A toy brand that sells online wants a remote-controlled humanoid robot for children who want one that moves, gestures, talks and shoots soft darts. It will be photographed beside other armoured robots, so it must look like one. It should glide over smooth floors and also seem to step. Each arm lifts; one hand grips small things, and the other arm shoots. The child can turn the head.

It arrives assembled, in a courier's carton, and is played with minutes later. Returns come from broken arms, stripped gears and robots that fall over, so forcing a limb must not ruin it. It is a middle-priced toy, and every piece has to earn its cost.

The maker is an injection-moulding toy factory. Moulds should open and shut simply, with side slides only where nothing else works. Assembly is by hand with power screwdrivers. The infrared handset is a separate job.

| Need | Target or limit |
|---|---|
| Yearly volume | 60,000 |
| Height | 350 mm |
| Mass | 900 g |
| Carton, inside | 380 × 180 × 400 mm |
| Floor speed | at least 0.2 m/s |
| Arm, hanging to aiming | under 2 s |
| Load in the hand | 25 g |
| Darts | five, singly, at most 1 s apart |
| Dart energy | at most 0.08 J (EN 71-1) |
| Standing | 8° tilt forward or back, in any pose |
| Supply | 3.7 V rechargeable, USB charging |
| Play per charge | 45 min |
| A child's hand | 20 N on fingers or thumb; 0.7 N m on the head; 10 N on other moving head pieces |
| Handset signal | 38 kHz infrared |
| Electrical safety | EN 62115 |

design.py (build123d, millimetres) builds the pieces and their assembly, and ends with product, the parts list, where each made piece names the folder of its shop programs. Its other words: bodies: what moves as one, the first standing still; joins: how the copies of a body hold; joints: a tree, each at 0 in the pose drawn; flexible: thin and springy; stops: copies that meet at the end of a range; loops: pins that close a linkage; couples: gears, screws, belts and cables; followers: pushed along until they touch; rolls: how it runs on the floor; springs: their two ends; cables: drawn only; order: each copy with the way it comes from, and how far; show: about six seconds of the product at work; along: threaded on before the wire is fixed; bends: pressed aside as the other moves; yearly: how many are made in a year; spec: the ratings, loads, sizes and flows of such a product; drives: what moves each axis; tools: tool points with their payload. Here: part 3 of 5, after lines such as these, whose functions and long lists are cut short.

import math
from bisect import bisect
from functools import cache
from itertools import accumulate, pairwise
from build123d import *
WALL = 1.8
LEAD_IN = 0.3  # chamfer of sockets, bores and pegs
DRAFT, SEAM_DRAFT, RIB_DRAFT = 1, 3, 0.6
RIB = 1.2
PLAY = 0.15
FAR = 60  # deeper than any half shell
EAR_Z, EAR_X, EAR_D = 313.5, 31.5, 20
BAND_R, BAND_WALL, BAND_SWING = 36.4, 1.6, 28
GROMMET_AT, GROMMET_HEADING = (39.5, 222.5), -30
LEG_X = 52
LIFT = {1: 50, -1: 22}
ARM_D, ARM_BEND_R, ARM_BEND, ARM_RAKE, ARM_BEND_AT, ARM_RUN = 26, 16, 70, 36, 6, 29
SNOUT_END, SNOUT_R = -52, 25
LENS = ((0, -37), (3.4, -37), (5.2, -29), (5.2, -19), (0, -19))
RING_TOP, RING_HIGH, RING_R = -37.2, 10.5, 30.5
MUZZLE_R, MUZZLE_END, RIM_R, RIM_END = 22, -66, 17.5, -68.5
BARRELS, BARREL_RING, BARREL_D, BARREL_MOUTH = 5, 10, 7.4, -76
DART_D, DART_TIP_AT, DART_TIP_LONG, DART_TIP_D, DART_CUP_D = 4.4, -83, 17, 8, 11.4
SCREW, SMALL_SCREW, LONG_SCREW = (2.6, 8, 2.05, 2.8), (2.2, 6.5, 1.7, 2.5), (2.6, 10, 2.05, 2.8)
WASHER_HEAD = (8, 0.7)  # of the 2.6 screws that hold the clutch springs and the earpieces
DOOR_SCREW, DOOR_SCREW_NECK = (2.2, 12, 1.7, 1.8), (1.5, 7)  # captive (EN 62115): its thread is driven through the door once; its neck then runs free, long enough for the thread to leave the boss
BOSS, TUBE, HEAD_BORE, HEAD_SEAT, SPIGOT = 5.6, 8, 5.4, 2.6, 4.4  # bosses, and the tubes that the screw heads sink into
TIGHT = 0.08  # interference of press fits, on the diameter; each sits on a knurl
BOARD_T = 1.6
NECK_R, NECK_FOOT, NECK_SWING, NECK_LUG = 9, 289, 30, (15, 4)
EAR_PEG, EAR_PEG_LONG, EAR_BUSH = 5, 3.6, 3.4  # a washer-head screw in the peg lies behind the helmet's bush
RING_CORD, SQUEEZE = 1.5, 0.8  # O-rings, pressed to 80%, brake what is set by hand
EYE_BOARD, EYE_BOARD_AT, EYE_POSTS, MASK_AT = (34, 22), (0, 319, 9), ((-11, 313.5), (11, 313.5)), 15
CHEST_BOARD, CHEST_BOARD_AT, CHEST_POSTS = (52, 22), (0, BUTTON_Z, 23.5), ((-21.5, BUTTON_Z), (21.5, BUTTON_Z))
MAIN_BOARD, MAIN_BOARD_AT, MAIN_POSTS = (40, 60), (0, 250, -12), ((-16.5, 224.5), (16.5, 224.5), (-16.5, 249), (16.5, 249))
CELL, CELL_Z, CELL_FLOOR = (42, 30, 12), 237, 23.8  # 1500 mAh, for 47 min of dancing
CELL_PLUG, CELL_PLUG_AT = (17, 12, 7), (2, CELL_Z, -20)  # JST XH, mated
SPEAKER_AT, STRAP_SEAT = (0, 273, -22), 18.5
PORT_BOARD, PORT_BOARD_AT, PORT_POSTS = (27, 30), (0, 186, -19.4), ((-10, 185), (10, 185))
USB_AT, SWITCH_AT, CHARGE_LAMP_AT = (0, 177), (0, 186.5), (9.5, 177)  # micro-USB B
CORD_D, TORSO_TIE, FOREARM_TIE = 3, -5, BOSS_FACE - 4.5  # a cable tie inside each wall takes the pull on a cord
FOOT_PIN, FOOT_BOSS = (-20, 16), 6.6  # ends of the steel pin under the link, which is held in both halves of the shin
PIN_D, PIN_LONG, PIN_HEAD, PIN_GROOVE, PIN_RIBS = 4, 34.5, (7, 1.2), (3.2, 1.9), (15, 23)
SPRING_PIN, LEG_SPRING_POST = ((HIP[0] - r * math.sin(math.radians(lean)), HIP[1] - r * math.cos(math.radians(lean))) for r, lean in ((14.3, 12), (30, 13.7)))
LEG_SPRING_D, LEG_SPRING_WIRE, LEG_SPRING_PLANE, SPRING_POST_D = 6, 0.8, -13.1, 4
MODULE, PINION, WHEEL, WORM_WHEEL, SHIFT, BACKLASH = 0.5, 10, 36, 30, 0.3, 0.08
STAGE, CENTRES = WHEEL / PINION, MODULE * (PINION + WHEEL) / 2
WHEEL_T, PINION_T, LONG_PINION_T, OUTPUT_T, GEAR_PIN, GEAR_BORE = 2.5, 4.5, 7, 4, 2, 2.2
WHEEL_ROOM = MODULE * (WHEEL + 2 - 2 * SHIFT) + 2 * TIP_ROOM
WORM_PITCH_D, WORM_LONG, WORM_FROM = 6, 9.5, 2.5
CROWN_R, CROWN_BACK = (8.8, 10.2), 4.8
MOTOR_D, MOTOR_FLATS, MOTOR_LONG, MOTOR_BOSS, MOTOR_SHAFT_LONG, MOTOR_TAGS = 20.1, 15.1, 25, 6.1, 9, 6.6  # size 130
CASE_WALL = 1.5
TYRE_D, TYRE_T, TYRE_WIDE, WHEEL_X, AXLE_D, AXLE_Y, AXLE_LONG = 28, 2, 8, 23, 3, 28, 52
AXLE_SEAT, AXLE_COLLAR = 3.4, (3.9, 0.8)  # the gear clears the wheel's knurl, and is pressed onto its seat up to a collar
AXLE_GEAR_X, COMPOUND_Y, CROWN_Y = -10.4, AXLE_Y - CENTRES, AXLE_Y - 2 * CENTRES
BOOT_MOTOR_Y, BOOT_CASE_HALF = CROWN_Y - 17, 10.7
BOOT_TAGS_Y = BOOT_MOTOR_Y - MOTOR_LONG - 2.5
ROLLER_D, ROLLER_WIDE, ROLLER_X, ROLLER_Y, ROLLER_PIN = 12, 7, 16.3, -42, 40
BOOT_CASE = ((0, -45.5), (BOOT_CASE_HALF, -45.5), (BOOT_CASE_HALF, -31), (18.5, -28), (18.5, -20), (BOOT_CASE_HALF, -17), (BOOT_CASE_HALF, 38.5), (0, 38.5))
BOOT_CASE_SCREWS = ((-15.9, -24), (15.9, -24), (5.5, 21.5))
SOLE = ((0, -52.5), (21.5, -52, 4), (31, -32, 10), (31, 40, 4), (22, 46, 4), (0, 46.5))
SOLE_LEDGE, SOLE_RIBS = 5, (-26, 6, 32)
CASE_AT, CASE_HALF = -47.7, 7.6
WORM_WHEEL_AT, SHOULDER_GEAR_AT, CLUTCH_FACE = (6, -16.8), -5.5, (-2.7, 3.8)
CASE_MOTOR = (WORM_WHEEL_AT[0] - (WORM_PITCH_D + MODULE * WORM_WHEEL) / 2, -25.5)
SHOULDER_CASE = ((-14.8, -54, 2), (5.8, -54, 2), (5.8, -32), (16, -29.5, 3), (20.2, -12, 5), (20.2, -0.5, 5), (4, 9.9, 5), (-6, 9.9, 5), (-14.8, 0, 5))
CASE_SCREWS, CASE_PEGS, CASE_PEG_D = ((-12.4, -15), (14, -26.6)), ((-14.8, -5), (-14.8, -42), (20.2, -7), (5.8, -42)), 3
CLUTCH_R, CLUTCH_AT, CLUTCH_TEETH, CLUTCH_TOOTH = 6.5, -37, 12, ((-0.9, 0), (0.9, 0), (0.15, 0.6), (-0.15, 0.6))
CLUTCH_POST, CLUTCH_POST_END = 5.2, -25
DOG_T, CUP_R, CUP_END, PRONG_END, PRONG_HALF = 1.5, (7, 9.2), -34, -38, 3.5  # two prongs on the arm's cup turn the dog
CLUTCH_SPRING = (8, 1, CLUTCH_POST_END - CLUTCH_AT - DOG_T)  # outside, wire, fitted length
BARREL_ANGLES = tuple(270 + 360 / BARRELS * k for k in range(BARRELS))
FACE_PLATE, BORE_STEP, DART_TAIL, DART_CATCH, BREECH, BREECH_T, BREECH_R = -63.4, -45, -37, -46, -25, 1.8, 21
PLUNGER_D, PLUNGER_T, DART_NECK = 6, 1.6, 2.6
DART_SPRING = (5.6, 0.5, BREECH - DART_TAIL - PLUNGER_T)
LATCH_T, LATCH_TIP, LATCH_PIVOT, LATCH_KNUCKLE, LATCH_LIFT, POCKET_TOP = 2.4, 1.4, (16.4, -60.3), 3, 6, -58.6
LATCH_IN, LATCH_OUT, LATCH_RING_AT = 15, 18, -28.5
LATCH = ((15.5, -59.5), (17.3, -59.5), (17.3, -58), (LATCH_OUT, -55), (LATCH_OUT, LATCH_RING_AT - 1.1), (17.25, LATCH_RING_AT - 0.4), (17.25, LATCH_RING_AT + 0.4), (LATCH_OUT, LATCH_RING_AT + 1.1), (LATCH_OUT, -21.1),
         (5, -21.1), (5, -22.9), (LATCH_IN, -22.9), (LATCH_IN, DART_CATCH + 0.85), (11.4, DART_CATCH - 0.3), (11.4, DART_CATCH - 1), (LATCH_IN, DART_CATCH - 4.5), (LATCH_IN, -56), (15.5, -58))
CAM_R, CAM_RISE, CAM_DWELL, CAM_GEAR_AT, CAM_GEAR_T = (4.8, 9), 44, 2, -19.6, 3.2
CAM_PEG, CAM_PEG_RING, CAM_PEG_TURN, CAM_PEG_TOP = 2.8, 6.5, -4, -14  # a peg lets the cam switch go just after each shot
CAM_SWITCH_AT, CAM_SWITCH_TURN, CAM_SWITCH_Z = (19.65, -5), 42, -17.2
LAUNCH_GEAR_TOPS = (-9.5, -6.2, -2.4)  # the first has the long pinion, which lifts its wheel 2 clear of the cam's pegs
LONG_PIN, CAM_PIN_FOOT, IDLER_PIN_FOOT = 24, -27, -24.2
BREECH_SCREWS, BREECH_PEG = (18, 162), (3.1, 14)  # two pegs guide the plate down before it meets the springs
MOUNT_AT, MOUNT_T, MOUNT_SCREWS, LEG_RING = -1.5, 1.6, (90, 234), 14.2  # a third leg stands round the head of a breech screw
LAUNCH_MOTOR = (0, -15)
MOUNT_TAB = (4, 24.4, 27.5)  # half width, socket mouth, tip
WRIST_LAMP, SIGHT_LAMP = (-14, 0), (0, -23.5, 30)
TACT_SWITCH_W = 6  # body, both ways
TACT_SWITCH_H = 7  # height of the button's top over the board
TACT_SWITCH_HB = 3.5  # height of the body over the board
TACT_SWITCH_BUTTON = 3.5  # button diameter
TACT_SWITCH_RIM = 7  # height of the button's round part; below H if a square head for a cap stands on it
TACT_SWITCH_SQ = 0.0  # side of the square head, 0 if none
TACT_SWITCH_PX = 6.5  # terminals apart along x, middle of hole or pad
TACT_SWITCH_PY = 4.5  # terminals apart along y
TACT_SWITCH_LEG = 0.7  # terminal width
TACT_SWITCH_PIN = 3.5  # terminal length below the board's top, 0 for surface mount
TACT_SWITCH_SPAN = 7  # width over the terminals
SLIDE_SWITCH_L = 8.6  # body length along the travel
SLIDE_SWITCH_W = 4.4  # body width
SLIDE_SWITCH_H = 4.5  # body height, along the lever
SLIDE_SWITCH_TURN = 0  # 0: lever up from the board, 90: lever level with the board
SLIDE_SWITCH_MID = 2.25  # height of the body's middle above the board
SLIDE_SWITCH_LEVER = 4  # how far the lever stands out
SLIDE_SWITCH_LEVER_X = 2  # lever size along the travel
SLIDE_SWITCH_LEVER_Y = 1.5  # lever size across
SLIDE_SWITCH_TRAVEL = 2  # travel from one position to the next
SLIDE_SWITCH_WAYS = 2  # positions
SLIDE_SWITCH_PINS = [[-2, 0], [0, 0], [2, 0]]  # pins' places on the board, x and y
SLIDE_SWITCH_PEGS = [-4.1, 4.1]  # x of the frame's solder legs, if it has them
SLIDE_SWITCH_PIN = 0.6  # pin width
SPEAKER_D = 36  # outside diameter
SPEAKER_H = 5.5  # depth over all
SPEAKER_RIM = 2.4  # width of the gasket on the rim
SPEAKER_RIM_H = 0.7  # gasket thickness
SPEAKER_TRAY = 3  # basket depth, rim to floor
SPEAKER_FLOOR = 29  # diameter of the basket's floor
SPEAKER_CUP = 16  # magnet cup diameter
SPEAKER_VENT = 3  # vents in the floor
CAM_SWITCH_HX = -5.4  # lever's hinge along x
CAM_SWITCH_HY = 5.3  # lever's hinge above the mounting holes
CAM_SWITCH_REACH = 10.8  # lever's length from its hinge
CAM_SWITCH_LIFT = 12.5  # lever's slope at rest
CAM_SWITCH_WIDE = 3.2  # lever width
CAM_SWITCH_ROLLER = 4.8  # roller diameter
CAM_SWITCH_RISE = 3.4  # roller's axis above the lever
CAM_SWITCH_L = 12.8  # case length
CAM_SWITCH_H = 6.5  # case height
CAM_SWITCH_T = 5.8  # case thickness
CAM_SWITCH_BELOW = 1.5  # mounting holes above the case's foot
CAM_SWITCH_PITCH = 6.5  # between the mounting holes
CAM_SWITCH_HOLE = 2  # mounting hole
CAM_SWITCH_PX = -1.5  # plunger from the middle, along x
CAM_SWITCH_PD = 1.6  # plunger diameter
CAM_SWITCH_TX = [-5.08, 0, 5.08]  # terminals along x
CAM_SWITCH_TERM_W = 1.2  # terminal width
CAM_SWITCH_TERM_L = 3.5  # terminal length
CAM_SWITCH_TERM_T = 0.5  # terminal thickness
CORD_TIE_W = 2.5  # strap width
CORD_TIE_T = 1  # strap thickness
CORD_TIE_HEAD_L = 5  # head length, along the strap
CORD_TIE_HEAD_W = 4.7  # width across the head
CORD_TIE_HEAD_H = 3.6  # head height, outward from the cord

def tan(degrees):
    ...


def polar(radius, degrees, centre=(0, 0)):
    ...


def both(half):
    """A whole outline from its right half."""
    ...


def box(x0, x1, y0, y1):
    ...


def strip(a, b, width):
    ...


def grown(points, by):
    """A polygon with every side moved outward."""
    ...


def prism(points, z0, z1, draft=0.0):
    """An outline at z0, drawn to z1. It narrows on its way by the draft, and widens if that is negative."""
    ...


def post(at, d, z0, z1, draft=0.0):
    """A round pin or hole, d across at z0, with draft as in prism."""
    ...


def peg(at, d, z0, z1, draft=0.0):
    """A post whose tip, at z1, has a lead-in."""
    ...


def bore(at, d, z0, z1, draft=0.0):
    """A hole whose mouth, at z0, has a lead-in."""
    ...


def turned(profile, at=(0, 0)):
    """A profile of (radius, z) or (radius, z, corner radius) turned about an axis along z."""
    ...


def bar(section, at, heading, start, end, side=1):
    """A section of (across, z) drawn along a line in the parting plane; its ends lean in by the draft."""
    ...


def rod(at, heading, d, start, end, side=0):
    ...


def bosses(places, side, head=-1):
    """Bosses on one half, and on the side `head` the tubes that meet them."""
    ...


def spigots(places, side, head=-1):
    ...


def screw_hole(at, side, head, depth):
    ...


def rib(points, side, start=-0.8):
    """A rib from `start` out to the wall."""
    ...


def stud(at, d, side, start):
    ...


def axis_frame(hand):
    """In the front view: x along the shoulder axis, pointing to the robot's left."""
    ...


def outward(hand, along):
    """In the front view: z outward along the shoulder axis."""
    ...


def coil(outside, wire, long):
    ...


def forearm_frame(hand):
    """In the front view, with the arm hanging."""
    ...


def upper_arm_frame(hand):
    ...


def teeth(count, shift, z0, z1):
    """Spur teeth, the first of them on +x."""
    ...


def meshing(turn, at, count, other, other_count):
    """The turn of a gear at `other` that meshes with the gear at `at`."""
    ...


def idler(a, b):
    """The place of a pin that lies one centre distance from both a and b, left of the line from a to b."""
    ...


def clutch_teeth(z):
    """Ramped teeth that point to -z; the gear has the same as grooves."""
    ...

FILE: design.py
def make_clutch_gear():
    """z from the middle of the shoulder case."""
    end, tip = CLUTCH_AT - CASE_AT, CLUTCH_POST_END - CASE_AT
    with BuildPart() as gear:
        add(teeth(WHEEL, -SHIFT, *CLUTCH_FACE))
        add([post((0, 0), 2 * CLUTCH_R + 0.1, 1, end, RIB_DRAFT), peg((0, 0), 3.8, -2, -CASE_HALF)])
        add([post((0, 0), 8.6, -0.9, end + 1, -RIB_DRAFT), *clutch_teeth(end)], mode=Mode.SUBTRACT)
        add(post((0, 0), CLUTCH_POST, tip, -1, -RIB_DRAFT))
        add(post((0, 0), SCREW[2] + 0.1, tip + 1, CLUTCH_FACE[0] + 1.6, RIB_DRAFT), mode=Mode.SUBTRACT)
    return gear.part


def make_clutch_dog():
    """It rides on the gear's post. The arm's prongs drive it at its rim, where little friction keeps it from lifting."""
    with BuildPart() as dog:
        add([post((0, 0), 2 * CUP_R[1], 0, DOG_T), *clutch_teeth(0), post((0, 0), 8.4, 1, -3.5, RIB_DRAFT)])
        add([prism(box(-PRONG_HALF - 0.1, PRONG_HALF + 0.1, k * 5, k * FAR), -1, 3) - post((0, 0), 2 * CUP_R[0] - 0.1, -2, 4) for k in (1, -1)], mode=Mode.SUBTRACT)
        add(bore((0, 0), CLUTCH_POST + 0.55, -3.5, 3), mode=Mode.SUBTRACT)
    return dog.part


def make_clutch_spring():
    return coil(*CLUTCH_SPRING)


# ---------------------------------------------------------------- gear cases
def tray(points, side, depth, screws, ribs):
    """Half of a gear case, with its rim on z = 0. The screw heads sink into the upper half."""
    with BuildPart() as half:
        add(prism(grown(points, CASE_WALL), 0, side * (depth + CASE_WALL), -RIB_DRAFT))
        add(prism(points, -side * 0.4, side * depth, RIB_DRAFT).cut(*ribs, *bosses(screws, side, 1)), mode=Mode.SUBTRACT)
        if side < 0:
            add(spigots(screws, side, 1))
        add([screw_hole(at, side, 1, depth - 0.4) for at in screws], mode=Mode.SUBTRACT)
    return half.part


def cradle(at, side):
    """Ribs before and behind a motor whose shaft points along +y, and the seats of its two bearings."""
    x, y = at
    return [rib(box(x - 7, x + 4, y + 0.1, y + 0.1 + RIB), side), rib(box(x - 4.5, x + 4.5, y - MOTOR_LONG - 0.1 - RIB, y - MOTOR_LONG - 0.1), side)], rod(at, 90, MOTOR_BOSS, -MOTOR_LONG - 2, 2)


def shoulder_case(side):
    pins = ((WORM_WHEEL_AT, 1.4 if side > 0 else 5.9), (idler((0, 0), WORM_WHEEL_AT), side * (SHOULDER_GEAR_AT + (WHEEL_T + LONG_PINION_T) * (side > 0)) + PLAY))
    ribs, seat = cradle(CASE_MOTOR, side)
    ribs += [stud(at, 4.4, side, start) for at, start in pins]
    if side > 0:  # two hubs carry the clutch gear, and bound its end play
        ribs.append(stud((0, 0), 2 * CLUTCH_R + 3, side, CLUTCH_FACE[1] + PLAY))
    else:
        ribs.append(stud((0, 0), 7.2, side, PLAY - CLUTCH_FACE[0]) - post(pins[1][0], 19.6, 0, SHOULDER_GEAR_AT - 0.3, RIB_DRAFT))
    with BuildPart() as half:
        add(tray(SHOULDER_CASE, side, CASE_HALF, CASE_SCREWS, ribs))
        add(post((0, 0), 4 * FAR, side * (CASE_HALF + 0.1), side * FAR) - prism(grown(SHOULDER_CASE, CASE_WALL + 0.6), side * CASE_HALF, side * (CASE_HALF + CASE_WALL + 0.1), 45), mode=Mode.SUBTRACT)  # a bevel clears the torso
        add([seat, *(rod((CASE_MOTOR[0] + k * MOTOR_TAGS, -53), -90, 2, 0, 4) for k in (1, -1)), *(rod(at, 0 if at[0] > 0 else 180, CASE_PEG_D + 0.05, -0.4, 3) for at in CASE_PEGS)], mode=Mode.SUBTRACT)
        add([bore(at, GEAR_PIN, side * start, side * 8.1) for at, start in pins], mode=Mode.SUBTRACT)
        add(bore((0, 0), 2 * CLUTCH_R + 0.25, CLUTCH_FACE[1] + PLAY, FAR, RIB_DRAFT) if side > 0 else bore((0, 0), 4, CLUTCH_FACE[0] - PLAY, -CASE_HALF - 0.3), mode=Mode.SUBTRACT)
    return half.part


def make_shoulder_case_outer():
    return shoulder_case(1)


def make_shoulder_case_inner():
    return shoulder_case(-1)


def boot_case(side):
    ribs, seat = cradle((0, BOOT_MOTOR_Y), side)
    ribs += [rib(box(x0, x1, y - 2.4, y + 2.4), side) for x0, x1, y in ((CROWN_BACK + 0.25, 8.3, CROWN_Y), (-11, -6.55, CROWN_Y), (-3.25, -0.2, COMPOUND_Y))]
    ribs += [rib(box(-5, 5, y, y + RIB), side, MOTOR_FLATS / 2) for y in (BOOT_MOTOR_Y - 6, BOOT_MOTOR_Y - 17)]
    with BuildPart() as half:
        add(tray(both(BOOT_CASE), side, BOOT_CASE_HALF, BOOT_CASE_SCREWS, ribs))
        add([seat, rod((0, CROWN_Y), 0, GEAR_PIN, -9.1, 7.1), rod((0, COMPOUND_Y), 0, GEAR_PIN, -11.6, -1.4), rod((0, AXLE_Y), 0, AXLE_D + 0.2, -14, 14)], mode=Mode.SUBTRACT)
    return half.part


def make_drive_cover():
    foot = (ROLLER_D - TYRE_D + GEAR_PIN) / 2
    with BuildPart() as cover:
        add(boot_case(1))
        add([prism(box(k * (BOOT_CASE_HALF + 0.1), k * (BOOT_CASE_HALF + 1.4), ROLLER_Y - 0.95, ROLLER_Y + 0.95), 0.5, foot, RIB_DRAFT) for k in (1, -1)])  # hold the roller pin down
        add(prism([(*p, 1) for p in box(-MOTOR_TAGS - 1.2, MOTOR_TAGS + 1.2, BOOT_TAGS_Y - 4.4, BOOT_TAGS_Y + 0.8)], BOOT_CASE_HALF - 1, FAR), mode=Mode.SUBTRACT)  # the motor's leads and their plug pass here
    return cover.part


def sole_windows():
    spots = ((WHEEL_X, AXLE_Y, TYRE_WIDE / 2 + 1, 10.2), (ROLLER_X, ROLLER_Y, ROLLER_WIDE / 2 + 0.3, 6.3))
    return [prism(box(k * x - dx, k * x + dx, y - dy, y + dy), -TYRE_D / 2, 0.1 - BOOT_CASE_HALF) for k in (1, -1) for x, y, dx, dy in spots]


def make_sole_plate():
    floor, ledge, pin = -BOOT_CASE_HALF - CASE_WALL, SOLE_LEDGE - TYRE_D / 2, (ROLLER_D - TYRE_D) / 2
    with BuildPart() as sole:
        add([prism(both(SOLE), ledge, floor, 2), prism(grown(both(SOLE), 1.8), ledge, ledge + CASE_WALL) & prism(box(-FAR, FAR, -FAR, SOLE_RIBS[-1] + 3), -FAR, 0), prism(both(SOLE), ledge, ledge + CASE_WALL)])
        add(prism(grown(both(SOLE), -CASE_WALL), -BOOT_CASE_HALF, 0, -2), mode=Mode.SUBTRACT)
        add(boot_case(-1))
        add([prism(box(k * (ROLLER_PIN / 2 + 0.25), k * (ROLLER_PIN / 2 + 1.6), ROLLER_Y - 2.5, ROLLER_Y + 2.5), floor + 0.5, pin + 1.5, RIB_DRAFT) for k in (1, -1)])  # end stops of the roller pin
        add(bar(((ROLLER_Y - 1.15, 0), (ROLLER_Y - 1, GEAR_PIN / 2 - pin + 1), (ROLLER_Y + 1, GEAR_PIN / 2 - pin + 1), (ROLLER_Y + 1.15, 0)), (0, 0), 0, -13, 13, -1).moved(Pos(0, 0, 1)), mode=Mode.SUBTRACT)
        add(sole_windows(), mode=Mode.SUBTRACT)
    return sole.part


def make_wheel():
    """z outward from the middle of the tread."""
    r, half, hub = TYRE_D / 2 - TYRE_T, TYRE_WIDE / 2, BOOT_CASE_HALF + CASE_WALL + 0.2 - WHEEL_X
    with BuildPart() as wheel:
        add(turned(((0, half), (r + 0.04, half), (r - 0.04, -half), (r - 1.5, -half), (r - 1.7, half - 1.5), (3.2, half - 1.5), (3, hub), (0, hub))))
        add([post((0, 0), AXLE_D - TIGHT, hub, AXLE_LONG / 2 - WHEEL_X), post((0, 0), AXLE_D + 0.5, hub - 1, -half, DRAFT)], mode=Mode.SUBTRACT)
    return wheel.part


def make_tyre():
    r, half, inside = TYRE_D / 2, TYRE_WIDE / 2, 0.975 * (TYRE_D / 2 - TYRE_T)  # stretched onto its wheel
    with BuildPart() as tyre:
        add(turned(((inside - 0.04, -half), (r, -half, 0.8), (r, half, 0.8), (inside + 0.04, half))))
    return tyre.part


def make_roller():
    r, half = ROLLER_D / 2, ROLLER_WIDE / 2
    with BuildPart() as roller:
        add(turned(((GEAR_BORE / 2, -half), (r - 0.08, -half, 0.6), (r, 0), (r - 0.08, half, 0.6), (r - 1.5, half), (r - 1.7, 1.8 - half), (2.6, 1.8 - half), (2.4, half), (GEAR_BORE / 2, half))))
    return roller.part


def axle_profile():
    r, seat, collar, end, stop = AXLE_D / 2, AXLE_SEAT / 2, AXLE_COLLAR[0] / 2, AXLE_LONG / 2, AXLE_GEAR_X + OUTPUT_T
    return ((0, -end), (r - LEAD_IN, -end), (r, LEAD_IN - end), (r, AXLE_GEAR_X), (seat, AXLE_GEAR_X + LEAD_IN), (seat, stop), (collar, stop), (collar, stop + AXLE_COLLAR[1]), (r, stop + AXLE_COLLAR[1]),
            (r, end - LEAD_IN), (r - LEAD_IN, end), (0, end))


def make_axle():
    with BuildPart() as axle:
        add(turned(axle_profile()))
    return axle.part


# ---------------------------------------------------------------- launcher
def make_muzzle_ring():
    top = SNOUT_END + WALL + 1.6
    with BuildPart() as ring:
        add(turned(((RIM_R + 0.1, MUZZLE_END), (MUZZLE_R - 1.2, MUZZLE_END, 1.5), (MUZZLE_R, SNOUT_END), (MUZZLE_R, top - 1.4), (MUZZLE_R + 1, top - 1.4), (MUZZLE_R + 1, top), (MUZZLE_R - 1.5, top),
                    (MUZZLE_R - 2.6, MUZZLE_END + 1.4), (RIM_R + 0.1, MUZZLE_END + 1.4))))
    return ring.part


def make_muzzle_rim():
    with BuildPart() as rim:
        add(turned(((RIM_R - 2.2, RIM_END, 0.6), (RIM_R - 0.1, RIM_END, 0.6), (RIM_R, MUZZLE_END + 1.4), (RIM_R + 1.7, MUZZLE_END + 1.4), (RIM_R + 1.7, FACE_PLATE), (RIM_R - 2.4, FACE_PLATE))))
    return rim.part


def cluster_ways():
    """The slots that the latches' hooks work in."""
    slot = prism(box(BARREL_RING + 1, BARREL_RING + 6, -LATCH_T / 2 - 0.2, LATCH_T / 2 + 0.2), DART_CATCH - 5, BREECH + 1, -RIB_DRAFT)
    return [Rot(0, 0, angle) * slot for angle in BARREL_ANGLES]


def make_barrel_cluster():
    barrel, back, top = DART_D / 2 + 0.15, PLUNGER_D / 2 + 0.15, FACE_PLATE + 1.6
    bores, screws = [polar(BARREL_RING, angle) for angle in BARREL_ANGLES], (*MOUNT_SCREWS, *BREECH_SCREWS)
    tube = ((0, BARREL_MOUTH), (BARREL_D / 2, BARREL_MOUTH), (BARREL_D / 2 + 0.15, FACE_PLATE + 0.5), (4.8, FACE_PLATE + 0.5), (4.4, BREECH), (0, BREECH))
    room = ((0, BARREL_MOUTH), (barrel + 0.33, BARREL_MOUTH), (barrel, BORE_STEP), (back, BORE_STEP), (back + 0.2, BREECH), (0, BREECH))
    pocket = box(LATCH_PIVOT[0] - LATCH_KNUCKLE / 2 - 0.08, LATCH_PIVOT[0] + LATCH_KNUCKLE / 2 + 0.08, -LATCH_T / 2 - PLAY, LATCH_T / 2 + PLAY)
    with BuildPart() as cluster:
        add(post((0, 0), 2 * (RIM_R + 1.8), FACE_PLATE, top))
        add([turned(tube, at) for at in bores])
        add([prism(strip(a, b, 3.8), BREECH, top - 0.5, -RIB_DRAFT) for a, b in pairwise(bores + bores[:1])])
        add([prism(grown((polar(BARREL_RING, angle - 180 / BARRELS), polar(LEG_RING, angle), polar(BARREL_RING, angle + 180 / BARRELS)), 1), BREECH, top - 0.5, -RIB_DRAFT) for angle in screws])
        add([turned(room, at) for at in bores], mode=Mode.SUBTRACT)
        add([Rot(0, 0, angle) * prism(grown(pocket, 1.1), top - 0.5, POCKET_TOP) for angle in BARREL_ANGLES])
        add([Rot(0, 0, angle) * prism(pocket, top, POCKET_TOP + 1, -RIB_DRAFT) for angle in BARREL_ANGLES], mode=Mode.SUBTRACT)  # the latches rock in these
        add([post(polar(LEG_RING, angle), 5, BREECH, top - 0.5, -RIB_DRAFT) for angle in screws])
        add([post(polar(LEG_RING, angle), SCREW[2] + 0.1, BREECH + 1, BREECH - 16, RIB_DRAFT) for angle in screws], mode=Mode.SUBTRACT)
        add([post(polar(BARREL_RING, angle), 3.2, start, end, RIB_DRAFT) for angle in screws for start, end in ((BREECH + 1, BREECH - 24), (FACE_PLATE - 0.1, BREECH - 25.4))], mode=Mode.SUBTRACT)  # the webs are cored from both ends
        add(cluster_ways(), mode=Mode.SUBTRACT)
    return cluster.part


def cam_switch_frame():
    """On the launcher: the lever's side of the switch faces the cam."""
    return Rot(0, 0, CAM_SWITCH_TURN) * Pos(*CAM_SWITCH_AT, CAM_SWITCH_Z) * Rot(0, 0, 90)


def make_breech_plate():
    top, pin, half = BREECH + BREECH_T, idler((0, 0), LAUNCH_MOTOR), LATCH_T / 2 + PLAY
    post_top = LAUNCH_GEAR_TOPS[0] - WHEEL_T - LONG_PINION_T - 0.1
    seats = [tuple((cam_switch_frame() * Pos(k * CAM_SWITCH_PITCH / 2, 0)).position)[:2] for k in (1, -1)]
    with BuildPart() as plate:
        add([post((0, 0), 2 * BREECH_R, BREECH, top), *(post(at, 5, BREECH, top) for at in seats)])
        add([Rot(0, 0, angle) * prism(box(CAM_R[1] + 0.6, BREECH_R - 0.5, k * half, k * (half + RIB)), top, top + 2.8, RIB_DRAFT) for angle in BARREL_ANGLES for k in (1, -1)])  # they guide the latches against the cam's drag
        add([Rot(0, 0, angle) * prism(box(LATCH_IN, FAR, -half, half), BREECH - 1, top + 1) for angle in BARREL_ANGLES], mode=Mode.SUBTRACT)  # a slot's end stops its latch
        add(post(pin, 4.2, top, post_top, RIB_DRAFT) - post((0, 0), WHEEL_ROOM, top, post_top, -RIB_DRAFT))  # cut back where the cam gear's teeth pass
        add(post((0, 0), 5, BREECH, BREECH - 3))
        add([post(at, d, start, end, RIB_DRAFT) for at in seats for d, start, end in ((3.8, top, CAM_SWITCH_Z), (CAM_SWITCH_HOLE - 0.1, CAM_SWITCH_Z, CAM_SWITCH_Z + 4))])
        add([post(polar(BARREL_RING, angle), 3.6, BREECH, BREECH - 2, 5) for angle in BARREL_ANGLES])  # spring seats
        add([peg(polar(BARREL_RING, angle), BREECH_PEG[0], BREECH, BREECH - BREECH_PEG[1], RIB_DRAFT) for angle in MOUNT_SCREWS])
        add([bore(pin, GEAR_PIN, post_top, IDLER_PIN_FOOT), bore((0, 0), GEAR_PIN, top, CAM_PIN_FOOT), *(post(polar(LEG_RING, angle), SCREW[3], BREECH - 1, 0) for angle in (*MOUNT_SCREWS, *BREECH_SCREWS))], mode=Mode.SUBTRACT)
    return plate.part


def motor_section(by):
    r, half = MOTOR_D / 2 + by, MOTOR_FLATS / 2 + by
    corner = math.sqrt(r * r - half * half)
    return [(k * x, k * y) for k in (1, -1) for x, y in ((corner + 0.4, -half), (r, -3.4), (r, 3.4), (corner + 0.4, half))]

def make_motor_mount():
    top, foot, pin = MOUNT_AT + MOUNT_T, BREECH + BREECH_T, idler((0, 0), LAUNCH_MOTOR)
    half, _, tip = MOUNT_TAB
    *screwed, resting = legs = [polar(LEG_RING, angle) for angle in (*MOUNT_SCREWS, BREECH_SCREWS[1])]
    pin_end, hub_end = (z + 0.2 for z in LAUNCH_GEAR_TOPS[:0:-1])
    with BuildPart() as mount:
        add([post((0, 0), 39.5, MOUNT_AT, top), prism(box(-half, half, -tip, tip), MOUNT_AT, top), Pos(LAUNCH_MOTOR) * prism(motor_section(1.6), MOUNT_AT, top)])
        add(Pos(LAUNCH_MOTOR) * (prism(motor_section(1.5), top, top + 12, RIB_DRAFT) - prism(box(-FAR, -3, -5.5, FAR), top, FAR, -RIB_DRAFT)))
        add([*(post(at, TUBE - 0.2, foot, MOUNT_AT + 0.5, -RIB_DRAFT) for at in legs), post(pin, 4.6, top + 0.8, pin_end)])
        add(post((0, 0), 4.4, MOUNT_AT, hub_end, RIB_DRAFT) - post(pin, WHEEL_ROOM, MOUNT_AT, hub_end, -RIB_DRAFT))  # cut back where the motor's wheel passes
        add(Pos(LAUNCH_MOTOR) * prism(motor_section(0.02), top, top + 13, -RIB_DRAFT), mode=Mode.SUBTRACT)
        add(cam_switch_frame() * post((0, 2.8), 3.4, CAM_SWITCH_T + 0.1, MOUNT_AT + 0.5 - CAM_SWITCH_Z, -RIB_DRAFT))  # keeps the cam switch on its pins
        add([post(at, HEAD_BORE, foot + 1.6, top + 0.01, -RIB_DRAFT) for at in legs] + [post(at, SCREW[3], foot - 1, foot + 2) for at in screwed] + [bore(resting, HEAD_BORE - 0.2, foot, foot + 2)], mode=Mode.SUBTRACT)
        add([post(LAUNCH_MOTOR, 6.6, MOUNT_AT - 1, top + 1), bore(pin, GEAR_PIN, pin_end, IDLER_PIN_FOOT + LONG_PIN + 0.1), bore((0, 0), GEAR_PIN, hub_end, CAM_PIN_FOOT + LONG_PIN + 0.1)], mode=Mode.SUBTRACT)
    return mount.part


def make_cam_gear():
    """A snail: it lifts one latch and lets it drop before it reaches the next."""
    (low, high), foot, top = CAM_R, BREECH + BREECH_T + 0.1, CAM_GEAR_AT + CAM_GEAR_T
    with BuildPart() as cam:
        with BuildSketch(Plane.XY.offset(foot)):
            with BuildLine():
                rise = Spline([polar(low * (high / low) ** (k / 6), CAM_RISE * (1 - k / 6)) for k in range(7)])
                Polyline(rise @ 1, polar(high, -CAM_DWELL), polar(low, -CAM_DWELL))
                ThreePointArc(polar(low, -CAM_DWELL), polar(low, 200), rise @ 0)
            make_face()
        extrude(amount=CAM_GEAR_AT - foot)
        add([teeth(WHEEL, -SHIFT, CAM_GEAR_AT, top), post((0, 0), 4.6, top, LAUNCH_GEAR_TOPS[1] - WHEEL_T - PINION_T - 0.1, RIB_DRAFT)])
        add([post(polar(CAM_PEG_RING, CAM_PEG_TURN + 360 / BARRELS * k), CAM_PEG, top, CAM_PEG_TOP) for k in range(BARRELS)])
        add(turned(((2.2, foot - 1), (3.5, foot - 1), (3.45, CAM_GEAR_AT + 0.6), (2.25, CAM_GEAR_AT + 0.6))), mode=Mode.SUBTRACT)
        add(post((0, 0), GEAR_BORE, foot - 1, 0), mode=Mode.SUBTRACT)
    return cam.part


def make_latch():
    """x out from the launcher's axis, y along it. It rocks on its knuckle."""
    with BuildPart() as latch:
        with BuildSketch():
            Polygon(*LATCH, align=None)
            with Locations(LATCH_PIVOT):
                Circle(LATCH_KNUCKLE / 2)
        extrude(amount=LATCH_T / 2, both=True)
        add([prism(box(0, CAM_R[1] + 0.4, BREECH, 0), k * LATCH_TIP / 2, k * LATCH_T) for k in (1, -1)], mode=Mode.SUBTRACT)
        fillet(latch.edges().filter_by(Axis.Y).group_by(Axis.X)[0], 0.6)
        add(post((LATCH_PIVOT[0], BREECH - 1.2), 2, -LATCH_T / 2 - 1, LATCH_T / 2 + 1))  # lugs under the breech plate keep the knuckle in its pocket
    return latch.part


def make_latch_ring():
    """An O-ring, 28 x 1.5, that is stretched over the latches and shuts them."""
    return o_ring(2 * LEG_RING + 5.1)


def make_plunger():
    with BuildPart() as plunger:
        add(turned(((0, 0), (PLUNGER_D / 2, 0), (PLUNGER_D / 2, PLUNGER_T), (1.8, PLUNGER_T), (1.6, PLUNGER_T + 3), (0, PLUNGER_T + 3))))
    return plunger.part


def make_dart_spring():
    return coil(*DART_SPRING)


def make_dart():
    r, neck, nose = DART_D / 2, DART_NECK / 2, DART_TIP_AT - 9
    with BuildPart() as dart:
        add(turned(((0, DART_TAIL), (neck - 0.1, DART_TAIL), (r, DART_TAIL - 2), (r, DART_CATCH + 0.05), (neck, DART_CATCH - 0.25), (neck, DART_CATCH - 2.5), (r, DART_CATCH - 4.5), (r, nose + 0.6), (r - 0.5, nose), (0, nose))))
    return dart.part


def make_dart_tip():
    """A suction cup, moulded over the end of the shaft."""
    r, end, cup = DART_TIP_D / 2, DART_TIP_AT - DART_TIP_LONG, DART_CUP_D / 2
    with BuildPart() as tip:
        add(turned(((r - 0.3, DART_TIP_AT), (r, end + 4.5, 2), (cup, end + 1), (cup, end), (cup - 0.8, end), (2, end + 3.5), (0, end + 4), (0, DART_TIP_AT))))
        add(make_dart(), mode=Mode.SUBTRACT)
    return tip.part


def sight_slope(inset):
    """All that lies under the sloping face of the sight."""
    return bar(grown(((-10, 5), (-10, 45.5), (-45, 28), (-45, 5)), -inset), (0, 0), 0, -20, 20)


def make_sight_lens():
    x, y, z = SIGHT_LAMP
    with BuildPart() as lens:
        add([prism(grown(both(LENS), 0.07), 20, FAR, DRAFT) & sight_slope(0.3), prism(box(-3, 3, LENS[0][1] - 1.1, LENS[-1][1] + 1.5), 21, FAR, DRAFT) & sight_slope(WALL + 0.05)])
        add(sight_slope(WALL + 1.3) - post((x, y), 5.4, z, FAR, -1.5), mode=Mode.SUBTRACT)
        add(post((x, y), 3.15, z - 1, z + 5), mode=Mode.SUBTRACT)
    return lens.part


# ---------------------------------------------------------------- boards
def board(size, at, posts, legs=()):
    """A bare board. legs: (x, y, diameter) of the holes that its switch stands in."""
    with BuildPart() as bare:
        with BuildSketch():
            RectangleRounded(*size, 2)
            for x, y, d in (*((x - at[0], y - at[1], SMALL_SCREW[3]) for x, y in posts), *legs):
                with Locations((x, y)):
                    Circle(d / 2, mode=Mode.SUBTRACT)
        extrude(amount=BOARD_T)
    return bare.part


def make_main_board():
    return board(MAIN_BOARD, MAIN_BOARD_AT, MAIN_POSTS)


def make_eye_board():
    return board(EYE_BOARD, EYE_BOARD_AT, EYE_POSTS)


def make_chest_board():
    return board(CHEST_BOARD, CHEST_BOARD_AT, CHEST_POSTS, [(j * TACT_SWITCH_PX / 2, k * TACT_SWITCH_PY / 2, 1.1) for j in (1, -1) for k in (1, -1)])


def make_port_board():
    y = SWITCH_AT[1] - PORT_BOARD_AT[1]
    return board(PORT_BOARD, PORT_BOARD_AT, PORT_POSTS, [(x, y, 0.8) for x, _ in SLIDE_SWITCH_PINS] + [(x, y, 1.5) for x in SLIDE_SWITCH_PEGS])


# ---------------------------------------------------------------- bought parts
def make_motor():
    with BuildPart() as motor:
        for inset, top, long in ((0, 0, MOTOR_LONG - 5), (1, 5 - MOTOR_LONG, 5)):  # the can and its end cap
            with BuildSketch(Plane.XY.offset(top)):
                Circle((MOTOR_D - inset) / 2)
                Rectangle(MOTOR_D, MOTOR_FLATS - inset, mode=Mode.INTERSECT)
            extrude(amount=-long)
        fillet(motor.faces().sort_by(Axis.Z)[-1].edges(), 0.9)
        add(post((0, 0), MOTOR_BOSS, -MOTOR_LONG - 1.5, 1.6))
        add([prism(box(x - 0.2, x + 0.2, -1, 1), -MOTOR_LONG, -MOTOR_LONG - 3) for x in (-MOTOR_TAGS, MOTOR_TAGS)])  # terminals
        add(post((0, 0), GEAR_PIN + 0.04, -2.6, 2), mode=Mode.SUBTRACT)
    return motor.part


def dowel(start, end, d=GEAR_PIN):
    with BuildPart() as pin:
        add(post((0, 0), d, start, end))
        chamfer(pin.edges().filter_by(GeomType.CIRCLE), d / 10)
    return pin.part


def make_motor_shaft():
    return dowel(-2.5, MOTOR_SHAFT_LONG)


def make_short_pin():
    return dowel(0, 10)


def make_gear_pin():
    return dowel(0, 16)


def make_long_pin():
    return dowel(0, LONG_PIN)


def make_foot_pin():
    return dowel(0, FOOT_PIN[1] - FOOT_PIN[0], PIN_D)


def make_roller_pin():
    return dowel(0, ROLLER_PIN)


def tapping(d, long, *_):
    head = 0.95 * d
    with BuildPart() as screw:
        add(turned(((0, -long), (0.1 * d, -long), (d / 2, 0.8 * d - long), (d / 2, 0), (head, 0), (head, 0.48 * d), (0.64 * d, 0.83 * d), (0, 0.83 * d))))
        add([Rot(0, 0, angle) * prism(box(-0.45 * d, 0.45 * d, -0.3, 0.3), 0.35 * d, d) for angle in (0, 90)], mode=Mode.SUBTRACT)  # cross recess
    return screw.part


def make_screw():
    return tapping(*SCREW)


def make_small_screw():
    return tapping(*SMALL_SCREW)


def make_long_screw():
    return tapping(*LONG_SCREW)


def make_washer_screw():
    with BuildPart() as screw:
        add([post((0, 0), WASHER_HEAD[0], 0, WASHER_HEAD[1]), tapping(*SCREW)])
    return screw.part


def make_door_screw():
    neck, long = DOOR_SCREW_NECK
    with BuildPart() as screw:
        add(tapping(*DOOR_SCREW))
        add(turned(box(neck / 2, DOOR_SCREW[0], -long, 0)), mode=Mode.SUBTRACT)
    return screw.part


def o_ring(inside):
    with BuildPart() as ring:
        Torus((inside + RING_CORD) / 2, RING_CORD / 2)
    return ring.part


def make_neck_ring():
    return o_ring(2 * NECK_R)


def make_pivot_ring():
    return o_ring(EAR_PEG)


def make_thumb_ring():
    return o_ring(4)


def make_lamp():
    with BuildPart() as lamp:
        add(turned(((0, 0), (1.9, 0), (1.9, 1), (1.5, 1), (1.5, 5.2, 1.4), (0, 5.2))))
        add(prism(box(-1.5, 1.5, -0.25, 0.25), 0, -4))
    return lamp.part


def make_infrared_receiver():
    with BuildPart() as receiver:
        add([prism(box(-3.75, 3.75, -2.65, 2.65), 0, 2.8), post((0, 0), 4.8, 2.7, 4, DRAFT)])  # body and lens
    return receiver.part


def make_cell():
    with BuildPart() as cell:
        Box(*CELL, align=(Align.CENTER, Align.CENTER, Align.MAX))
        fillet(cell.edges().filter_by(Axis.X), 2)
    return cell.part


def make_tact_switch_body():
    side, pin = TACT_SWITCH_W / 2, TACT_SWITCH_PX / 2
    leg = [(side - 0.3, 1), (side - 0.3, 1.3), (side + 0.7, 1.3), (side + 0.7, 0.3), (TACT_SWITCH_SPAN / 2, 0.3), (TACT_SWITCH_SPAN / 2, 0), (side + 0.4, 0), (side + 0.4, 1)]
    if TACT_SWITCH_PIN:  # kinked, so that it holds in the board until it is soldered
        leg = [(side - 0.3, 1), (side - 0.3, 1.3), (pin + 0.15, 1.3), (pin + 0.15, 0), (TACT_SWITCH_SPAN / 2, -1), (pin + 0.15, -2), (pin + 0.1, -TACT_SWITCH_PIN),
               (pin - 0.1, -TACT_SWITCH_PIN), (pin - 0.15, -2), (TACT_SWITCH_SPAN / 2 - 0.3, -1), (pin - 0.15, 0), (pin - 0.15, 1)]
    with BuildPart() as body:
        with Locations((0, 0, (TACT_SWITCH_HB - 0.4) / 2)):
            Box(TACT_SWITCH_W, TACT_SWITCH_W, TACT_SWITCH_HB - 0.4)
        with Locations((0, 0, TACT_SWITCH_HB - 0.2)):
            Box(TACT_SWITCH_W - 0.3, TACT_SWITCH_W - 0.3, 0.4)  # the steel cover
        with Locations(*[(s * 0.38 * TACT_SWITCH_W, t * 0.38 * TACT_SWITCH_W, TACT_SWITCH_HB + 0.1) for s in (-1, 1) for t in (-1, 1)]):
            Cylinder(0.07 * TACT_SWITCH_W, 0.2)  # the pegs that rivet it on
        with Locations((0, 0, TACT_SWITCH_HB)):
            Cylinder(TACT_SWITCH_BUTTON / 2 + 0.1, 2.6, mode=Mode.SUBTRACT)
        for y in (-TACT_SWITCH_PY / 2, TACT_SWITCH_PY / 2):
            with BuildSketch(Plane.XZ.offset(y)):
                with BuildLine():
                    Polyline(*leg, close=True)
                make_face()
                mirror(about=Plane.YZ)
            extrude(amount=TACT_SWITCH_LEG / 2, both=True)
    return body.part


def make_tact_switch_button():
    with BuildPart() as button:
        with Locations((0, 0, TACT_SWITCH_HB - 0.8)):
            Cylinder(TACT_SWITCH_BUTTON / 2, TACT_SWITCH_RIM - TACT_SWITCH_HB + 0.8, align=(Align.CENTER, Align.CENTER, Align.MIN))
        chamfer(button.faces().sort_by(Axis.Z)[-1].edges(), 0.15)
        if TACT_SWITCH_SQ:
            with Locations((0, 0, (TACT_SWITCH_RIM + TACT_SWITCH_H) / 2)):
                Box(TACT_SWITCH_SQ, TACT_SWITCH_SQ, TACT_SWITCH_H - TACT_SWITCH_RIM)  # a cap presses onto it
    return button.part


def make_slide_switch_body():
    run = SLIDE_SWITCH_TRAVEL * (SLIDE_SWITCH_WAYS - 1)
    with BuildPart() as body:
        with Locations(Location((0, 0, SLIDE_SWITCH_MID), (SLIDE_SWITCH_TURN, 0, 0))):
            Box(SLIDE_SWITCH_L - 0.4, SLIDE_SWITCH_W - 0.4, SLIDE_SWITCH_H)  # base
            with Locations((0, 0, 0.4)):
                Box(SLIDE_SWITCH_L, SLIDE_SWITCH_W, SLIDE_SWITCH_H - 0.8)  # steel frame folded round it
            with Locations((0, 0, SLIDE_SWITCH_H / 2)):
                Box(SLIDE_SWITCH_LEVER_X + run + 0.2, SLIDE_SWITCH_LEVER_Y + 0.2, 2, mode=Mode.SUBTRACT)
        with Locations(*[(x, y, -1.2) for x, y in SLIDE_SWITCH_PINS]):
            Box(SLIDE_SWITCH_PIN, 0.4, 4)
        for x in SLIDE_SWITCH_PEGS:
            with Locations((x, 0, -1)):
                Box(0.3, 1.1, 4)
    return body.part


def make_slide_switch_lever():
    with BuildPart() as lever:  # drawn at the -x end of its travel
        with Locations(Location((-SLIDE_SWITCH_TRAVEL * (SLIDE_SWITCH_WAYS - 1) / 2, 0, SLIDE_SWITCH_MID), (SLIDE_SWITCH_TURN, 0, 0))):
            with Locations((0, 0, SLIDE_SWITCH_H / 2 - 0.95)):
                Box(SLIDE_SWITCH_LEVER_X, SLIDE_SWITCH_LEVER_Y, SLIDE_SWITCH_LEVER + 0.95, align=(Align.CENTER, Align.CENTER, Align.MIN))
    return lever.part


def make_speaker_basket():
    a, b, g = SPEAKER_D / 2 - SPEAKER_RIM - 0.8, SPEAKER_FLOOR / 2, -SPEAKER_RIM_H
    with BuildPart() as basket:
        with BuildSketch(Plane.XZ):  # 0.5 mm sheet, pressed to a tray with a flat rim
            with BuildLine():
                Polyline((0, -SPEAKER_TRAY), (b, -SPEAKER_TRAY), (a, g), (SPEAKER_D / 2, g), (SPEAKER_D / 2, g - 0.5), (a + 0.5, g - 0.5), (b + 0.4, -SPEAKER_TRAY - 0.5), (0, -SPEAKER_TRAY - 0.5), close=True)
            make_face()
        revolve(axis=Axis.Z)
        with PolarLocations((SPEAKER_CUP + SPEAKER_FLOOR) / 4, 6):
            Cylinder(SPEAKER_VENT / 2, 100, mode=Mode.SUBTRACT)
        with Locations((0, 0, -SPEAKER_H)):
            Cylinder(SPEAKER_CUP / 2, SPEAKER_H - SPEAKER_TRAY, align=(Align.CENTER, Align.CENTER, Align.MIN))  # the magnet in its cup
        fillet(basket.edges().group_by(Axis.Z)[0], 0.5)
    return basket.part


def make_speaker_cone():
    a, g, c = SPEAKER_D / 2 - SPEAKER_RIM, -SPEAKER_RIM_H, SPEAKER_CUP * 0.36
    roll, low = 0.07 * SPEAKER_D, -SPEAKER_TRAY + 0.6
    with BuildPart() as cone:
        with BuildSketch(Plane.XZ):  # rim, roll, cone and dome: one curve drawn twice, 0.25 mm apart
            with BuildLine():
                for up in (0, 0.25):
                    Line((a - 0.02, g + up), (a - 0.8, g + up))
                    ThreePointArc((a - 0.8, g + up), (a - 0.8 - roll / 2, g + up + 0.1 * roll), (a - 0.8 - roll, g + up))
                    Line((a - 0.8 - roll, g + up), (c, low + up))
                    ThreePointArc((c, low + up), (c / 2, low + up + 0.19 * c), (0, low + up + 0.25 * c))
                Line((a - 0.02, g), (a - 0.02, g + 0.25))
                Line((0, low + 0.25 * c), (0, low + 0.25 * c + 0.25))
            make_face()
        revolve(axis=Axis.Z)
    return cone.part


def make_speaker_gasket():
    with BuildPart() as gasket:
        Cylinder(SPEAKER_D / 2, SPEAKER_RIM_H, align=(Align.CENTER, Align.CENTER, Align.MAX))
        Cylinder(SPEAKER_D / 2 - SPEAKER_RIM, SPEAKER_RIM_H, align=(Align.CENTER, Align.CENTER, Align.MAX), mode=Mode.SUBTRACT)
    return gasket.part


def make_speaker_terminals():
    wide = (SPEAKER_FLOOR - SPEAKER_CUP) / 2 - 0.6
    with BuildPart() as terminals:
        with Locations((0, -(SPEAKER_FLOOR + SPEAKER_CUP) / 4, -SPEAKER_TRAY - 0.5)):
            Box(SPEAKER_CUP * 0.38, wide, 0.6, align=(Align.CENTER, Align.CENTER, Align.MAX))
        with Locations((-SPEAKER_CUP * 0.1, -(SPEAKER_FLOOR + SPEAKER_CUP) / 4, -SPEAKER_TRAY - 1.1), (SPEAKER_CUP * 0.1, -(SPEAKER_FLOOR + SPEAKER_CUP) / 4, -SPEAKER_TRAY - 1.1)):
            Cylinder(min(wide, SPEAKER_CUP * 0.2) * 0.4, 0.2, align=(Align.CENTER, Align.CENTER, Align.MAX))  # solder
    return terminals.part


def make_cam_switch_case():
    top = CAM_SWITCH_H - CAM_SWITCH_BELOW
    with BuildPart() as case:
        with Locations((0, top - CAM_SWITCH_H / 2, CAM_SWITCH_T / 2)):
            Box(CAM_SWITCH_L, CAM_SWITCH_H, CAM_SWITCH_T)
        chamfer(case.edges().filter_by(Axis.Z), 0.4)
        with Locations((-CAM_SWITCH_PITCH / 2, 0, CAM_SWITCH_T / 2), (CAM_SWITCH_PITCH / 2, 0, CAM_SWITCH_T / 2)):
            Cylinder(CAM_SWITCH_HOLE / 2, CAM_SWITCH_T, mode=Mode.SUBTRACT)
        with Locations((CAM_SWITCH_PX, top - 1.4, CAM_SWITCH_T / 2)):
            Box(CAM_SWITCH_PD + 0.9, 2.8, CAM_SWITCH_PD + 0.1, mode=Mode.SUBTRACT)  # the plunger's guide
        with Locations((CAM_SWITCH_HX, CAM_SWITCH_HY, CAM_SWITCH_T / 2)):
            Cylinder(0.65, CAM_SWITCH_WIDE + 0.2, mode=Mode.SUBTRACT)  # groove for the lever's hinge
        with BuildSketch(Plane.XY.offset(CAM_SWITCH_T - 1.2)):
            with Locations((0, top - CAM_SWITCH_H / 2)):
                Rectangle(CAM_SWITCH_L, CAM_SWITCH_H)
                Rectangle(CAM_SWITCH_L - 0.4, CAM_SWITCH_H - 0.4, mode=Mode.SUBTRACT)
        extrude(amount=0.15, mode=Mode.SUBTRACT)  # joint of case and cover
    return case.part


def make_cam_switch_lever():
    under = (CAM_SWITCH_PX - CAM_SWITCH_HX) * tan(CAM_SWITCH_LIFT) + CAM_SWITCH_HY  # the lever's height over the plunger
    foot = CAM_SWITCH_H - CAM_SWITCH_BELOW - 1
    with BuildPart() as lever:
        with Locations(Location((CAM_SWITCH_HX, CAM_SWITCH_HY, CAM_SWITCH_T / 2), (0, 0, CAM_SWITCH_LIFT))):
            Cylinder(0.6, CAM_SWITCH_WIDE)  # rolled end, the hinge
            with Locations((CAM_SWITCH_REACH / 2, 0, 0)):
                Box(CAM_SWITCH_REACH, 0.3, CAM_SWITCH_WIDE)
            with Locations((CAM_SWITCH_REACH, CAM_SWITCH_RISE / 2 + 0.3, CAM_SWITCH_WIDE / 2 - 0.15), (CAM_SWITCH_REACH, CAM_SWITCH_RISE / 2 + 0.3, 0.15 - CAM_SWITCH_WIDE / 2)):
                Box(2, CAM_SWITCH_RISE + 0.9, 0.3)  # ears
            with Locations((CAM_SWITCH_REACH, CAM_SWITCH_RISE, 0)):
                Cylinder(CAM_SWITCH_ROLLER / 2, CAM_SWITCH_WIDE - 0.6)
                Cylinder(0.6, CAM_SWITCH_WIDE + 0.4)
        with Locations(Location((CAM_SWITCH_PX, (under - 0.1 + foot) / 2, CAM_SWITCH_T / 2), (90, 0, 0))):
            Cylinder(CAM_SWITCH_PD / 2, under - 0.1 - foot)  # the plunger, which follows the lever
    return lever.part


def make_cam_switch_terminals():
    with BuildPart() as tabs:
        with Locations(*[(x, -CAM_SWITCH_BELOW - CAM_SWITCH_TERM_L / 2, CAM_SWITCH_T / 2) for x in CAM_SWITCH_TX]):
            Box(CAM_SWITCH_TERM_T, CAM_SWITCH_TERM_L, CAM_SWITCH_TERM_W)
    return tabs.part


def make_cord_tie():
    """Drawn tight round a cord that runs along y, with its tail cut off."""
    r = CORD_D / 2
    with BuildPart() as tie:
        with Locations((-r - CORD_TIE_T / 2, 0, -r - CORD_TIE_HEAD_H / 2)):
            Box(CORD_TIE_HEAD_L, CORD_TIE_HEAD_W, CORD_TIE_HEAD_H)
            fillet(tie.edges().filter_by(Axis.Z), CORD_TIE_HEAD_L / 5)
            fillet(tie.faces().sort_by(Axis.Z)[0].edges(), CORD_TIE_T / 3)
            Box(CORD_TIE_T * 2, CORD_TIE_W + 0.6, CORD_TIE_HEAD_H, mode=Mode.SUBTRACT)  # the slot for the tail
            Box(CORD_TIE_T, CORD_TIE_W, CORD_TIE_HEAD_H)  # the tail, cut flush
        with BuildSketch(Plane.XZ):  # the strap leaves the head sideways and comes back down into it
            Circle(r + CORD_TIE_T)
            with Locations((-(r + CORD_TIE_T) / 2, -(r + CORD_TIE_T) / 2)):
                Rectangle(r + CORD_TIE_T, r + CORD_TIE_T)
            Circle(r, mode=Mode.SUBTRACT)
            with Locations((-r / 2, -r / 2)):
                Rectangle(r, r, mode=Mode.SUBTRACT)
        extrude(amount=CORD_TIE_W / 2, both=True)
    return tie.part


def make_cell_plug():
    long, wide, high = CELL_PLUG
    with BuildPart() as pair:
        with Locations((-2, 0, 0)):
            Box(long - 4, wide, high)
        with Locations((long / 2 - 2, 0, 0)):
            Box(4, wide - 2, high - 1)
    return pair.part


# ---------------------------------------------------------------- where everything stands
HANDS = (1, -1)  # left, right
FRONT = Plane.XZ.location
OVER = Rot(180, 0, 0)
BAND_UP = FRONT * Pos(0, EAR_Z) * Rot(-90 - BAND_SWING / 2, 0, 0)
EARS = [BAND_UP * Rot(90, hand * 90, 0) * Pos(0, 0, EAR_X) for hand in HANDS]
ARM = {hand: FRONT * axis_frame(hand) * Rot(-LIFT[hand], 0, 0) * axis_frame(hand).inverse() for hand in HANDS}
UPPER = {hand: ARM[hand] * upper_arm_frame(hand) for hand in HANDS}
FORE = {hand: ARM[hand] * forearm_frame(hand) for hand in HANDS}
ALONG = {hand: FORE[hand] * Rot(-90, 0, 0) for hand in HANDS}
LAUNCHER = ALONG[-1]
LEG = {hand: Pos(hand * LEG_X, 0, 0) * Plane.YZ.location for hand in HANDS}
DRIVE = {hand: Pos(hand * LEG_X, 0, TYRE_D / 2) for hand in HANDS}
CASE = {hand: FRONT * outward(hand, CASE_AT) for hand in HANDS}
PORT = FRONT * Pos(PORT_BOARD_AT) * Rot(0, 180, 0)
CASE_IDLER, LAUNCH_IDLER = idler((0, 0), WORM_WHEEL_AT), idler((0, 0), LAUNCH_MOTOR)
CAM_TURN, CAM_SWITCH = BARREL_ANGLES[0] - CAM_RISE - 12, LAUNCHER * cam_switch_frame()
CORDS = {hand: FRONT * Pos(hand * GROMMET_AT[0], GROMMET_AT[1]) * Rot(0, 0, 90 - hand * (90 - GROMMET_HEADING)) for hand in HANDS}
TIES = [place * Rot(0, 0, 90) for hand in HANDS for place in (CORDS[hand] * Pos(TORSO_TIE, 0), FORE[hand] * Pos(hand * FOREARM_TIE, 0))]


def spun(at, z, turn, over=False):
    return Pos(*at, z) * Rot(0, 0, turn) * Rot(180 * over, 0, 0)


def across(hand, y):
    """A shaft of a boot drive: z to the robot's left."""
    return DRIVE[hand] * Pos(0, y, 0) * Plane.YZ.location


def boot_train(hand):
    """Axle gear, compound gear, crown gear, motor and pinion."""
    middle = meshing(0, (AXLE_Y, 0), WHEEL, (COMPOUND_Y, 0), PINION)
    crown = meshing(middle, (COMPOUND_Y, 0), WHEEL, (CROWN_Y, 0), PINION)
    motor = DRIVE[hand] * Pos(0, BOOT_MOTOR_Y, 0) * Rot(-90, 0, 0)
    return (across(hand, AXLE_Y) * spun((0, 0), AXLE_GEAR_X, 0), across(hand, COMPOUND_Y) * spun((0, 0), -3.5, middle, True), across(hand, CROWN_Y) * spun((0, 0), 0, crown), motor,
            motor * spun((0, 0), MOTOR_SHAFT_LONG - 5, 180 / PINION - (180 - crown) * STAGE))


def shoulder_train(hand):
    """Clutch gear, shoulder gear, worm wheel, motor and worm."""
    output = hand * (ARM_RAKE - LIFT[hand])
    middle = meshing(output, (0, 0), WHEEL, CASE_IDLER, PINION)
    wheel = meshing(middle, CASE_IDLER, WHEEL, WORM_WHEEL_AT, PINION)
    motor = CASE[hand] * Pos(CASE_MOTOR) * Rot(-90, 0, 0)
    gap = WORM_WHEEL_AT[1] - CASE_MOTOR[1] - WORM_FROM
    return (CASE[hand] * Rot(0, 0, output), CASE[hand] * spun(CASE_IDLER, SHOULDER_GEAR_AT, middle), CASE[hand] * spun(WORM_WHEEL_AT, WHEEL_T / 2, wheel, True), motor,
            motor * spun((0, 0), WORM_FROM, -gap / (math.pi * MODULE) * 360 - (180 - wheel) * WORM_WHEEL))


def launcher_train():
    """Three gears from the cam up, the motor and its pinion."""
    places, turn, at = [], CAM_TURN, (0, 0)
    for other, z in zip((LAUNCH_IDLER, (0, 0), LAUNCH_IDLER), LAUNCH_GEAR_TOPS):
        turn, at = meshing(turn, at, WHEEL, other, PINION), other
        places.append(LAUNCHER * spun(at, z, turn, True))
    face = MOUNT_AT + MOUNT_T
    return (*places, LAUNCHER * spun(LAUNCH_MOTOR, face, 0, True), LAUNCHER * spun(LAUNCH_MOTOR, face - 2.1, meshing(turn, at, WHEEL, LAUNCH_MOTOR, PINION), True))


def sunk_screws(frame, places, head=-1):
    return [frame * Pos(*at, head * HEAD_SEAT) * Rot(180 * (head < 0), 0, 0) for at in places]


def leg_spring(hand):
    along = (Vector(LEG_SPRING_POST) - Vector(SPRING_PIN)).normalized()
    start = Vector(SPRING_PIN) - along * (PIN_D / 2)
    return LEG[hand] * Plane((start.X, start.Y, hand * LEG_SPRING_PLANE), z_dir=along).location


def outboard(hand, at, z):
    """On a leg: z outward."""
    return LEG[hand] * Pos(*at, hand * z) * Rot(180 * (hand < 0), 0, 0)


BOOT_TRAIN, SHOULDER_TRAIN, LAUNCH_TRAIN = {hand: boot_train(hand) for hand in HANDS}, {hand: shoulder_train(hand) for hand in HANDS}, launcher_train()
MOTORS = [BOOT_TRAIN[1][3], BOOT_TRAIN[-1][3], SHOULDER_TRAIN[1][3], SHOULDER_TRAIN[-1][3], LAUNCH_TRAIN[3]]
WHEELS = [across(hand, AXLE_Y) * spun((0, 0), k * WHEEL_X, 0, k < 0) for hand in HANDS for k in (1, -1)]
ROLLERS = [Pos(0, 0, (ROLLER_D - TYRE_D) / 2) * across(hand, ROLLER_Y) * spun((0, 0), k * ROLLER_X, 0, k < 0) for hand in HANDS for k in (1, -1)]
BORES = [LAUNCHER * Rot(0, 0, angle) * Pos(BARREL_RING, 0) for angle in BARREL_ANGLES]
LATCHES = [LAUNCHER * Rot(0, 0, angle) * Rot(90, 0, 0) for angle in BARREL_ANGLES]
LAMPS = [ALONG[1] * spun(WRIST_LAMP, RING_TOP - RING_HIGH + 7, 0, True), FORE[-1] * Pos(SIGHT_LAMP) * Pos(0, 0, -1)]
SWITCH = FRONT * Pos(*SWITCH_AT, PORT_BOARD_AT[2] - BOARD_T) * Rot(0, 180, 0)
SPEAKER = FRONT * Pos(SPEAKER_AT) * OVER
PUSH = FRONT * Pos(CHEST_BOARD_AT) * Pos(0, 0, BOARD_T)
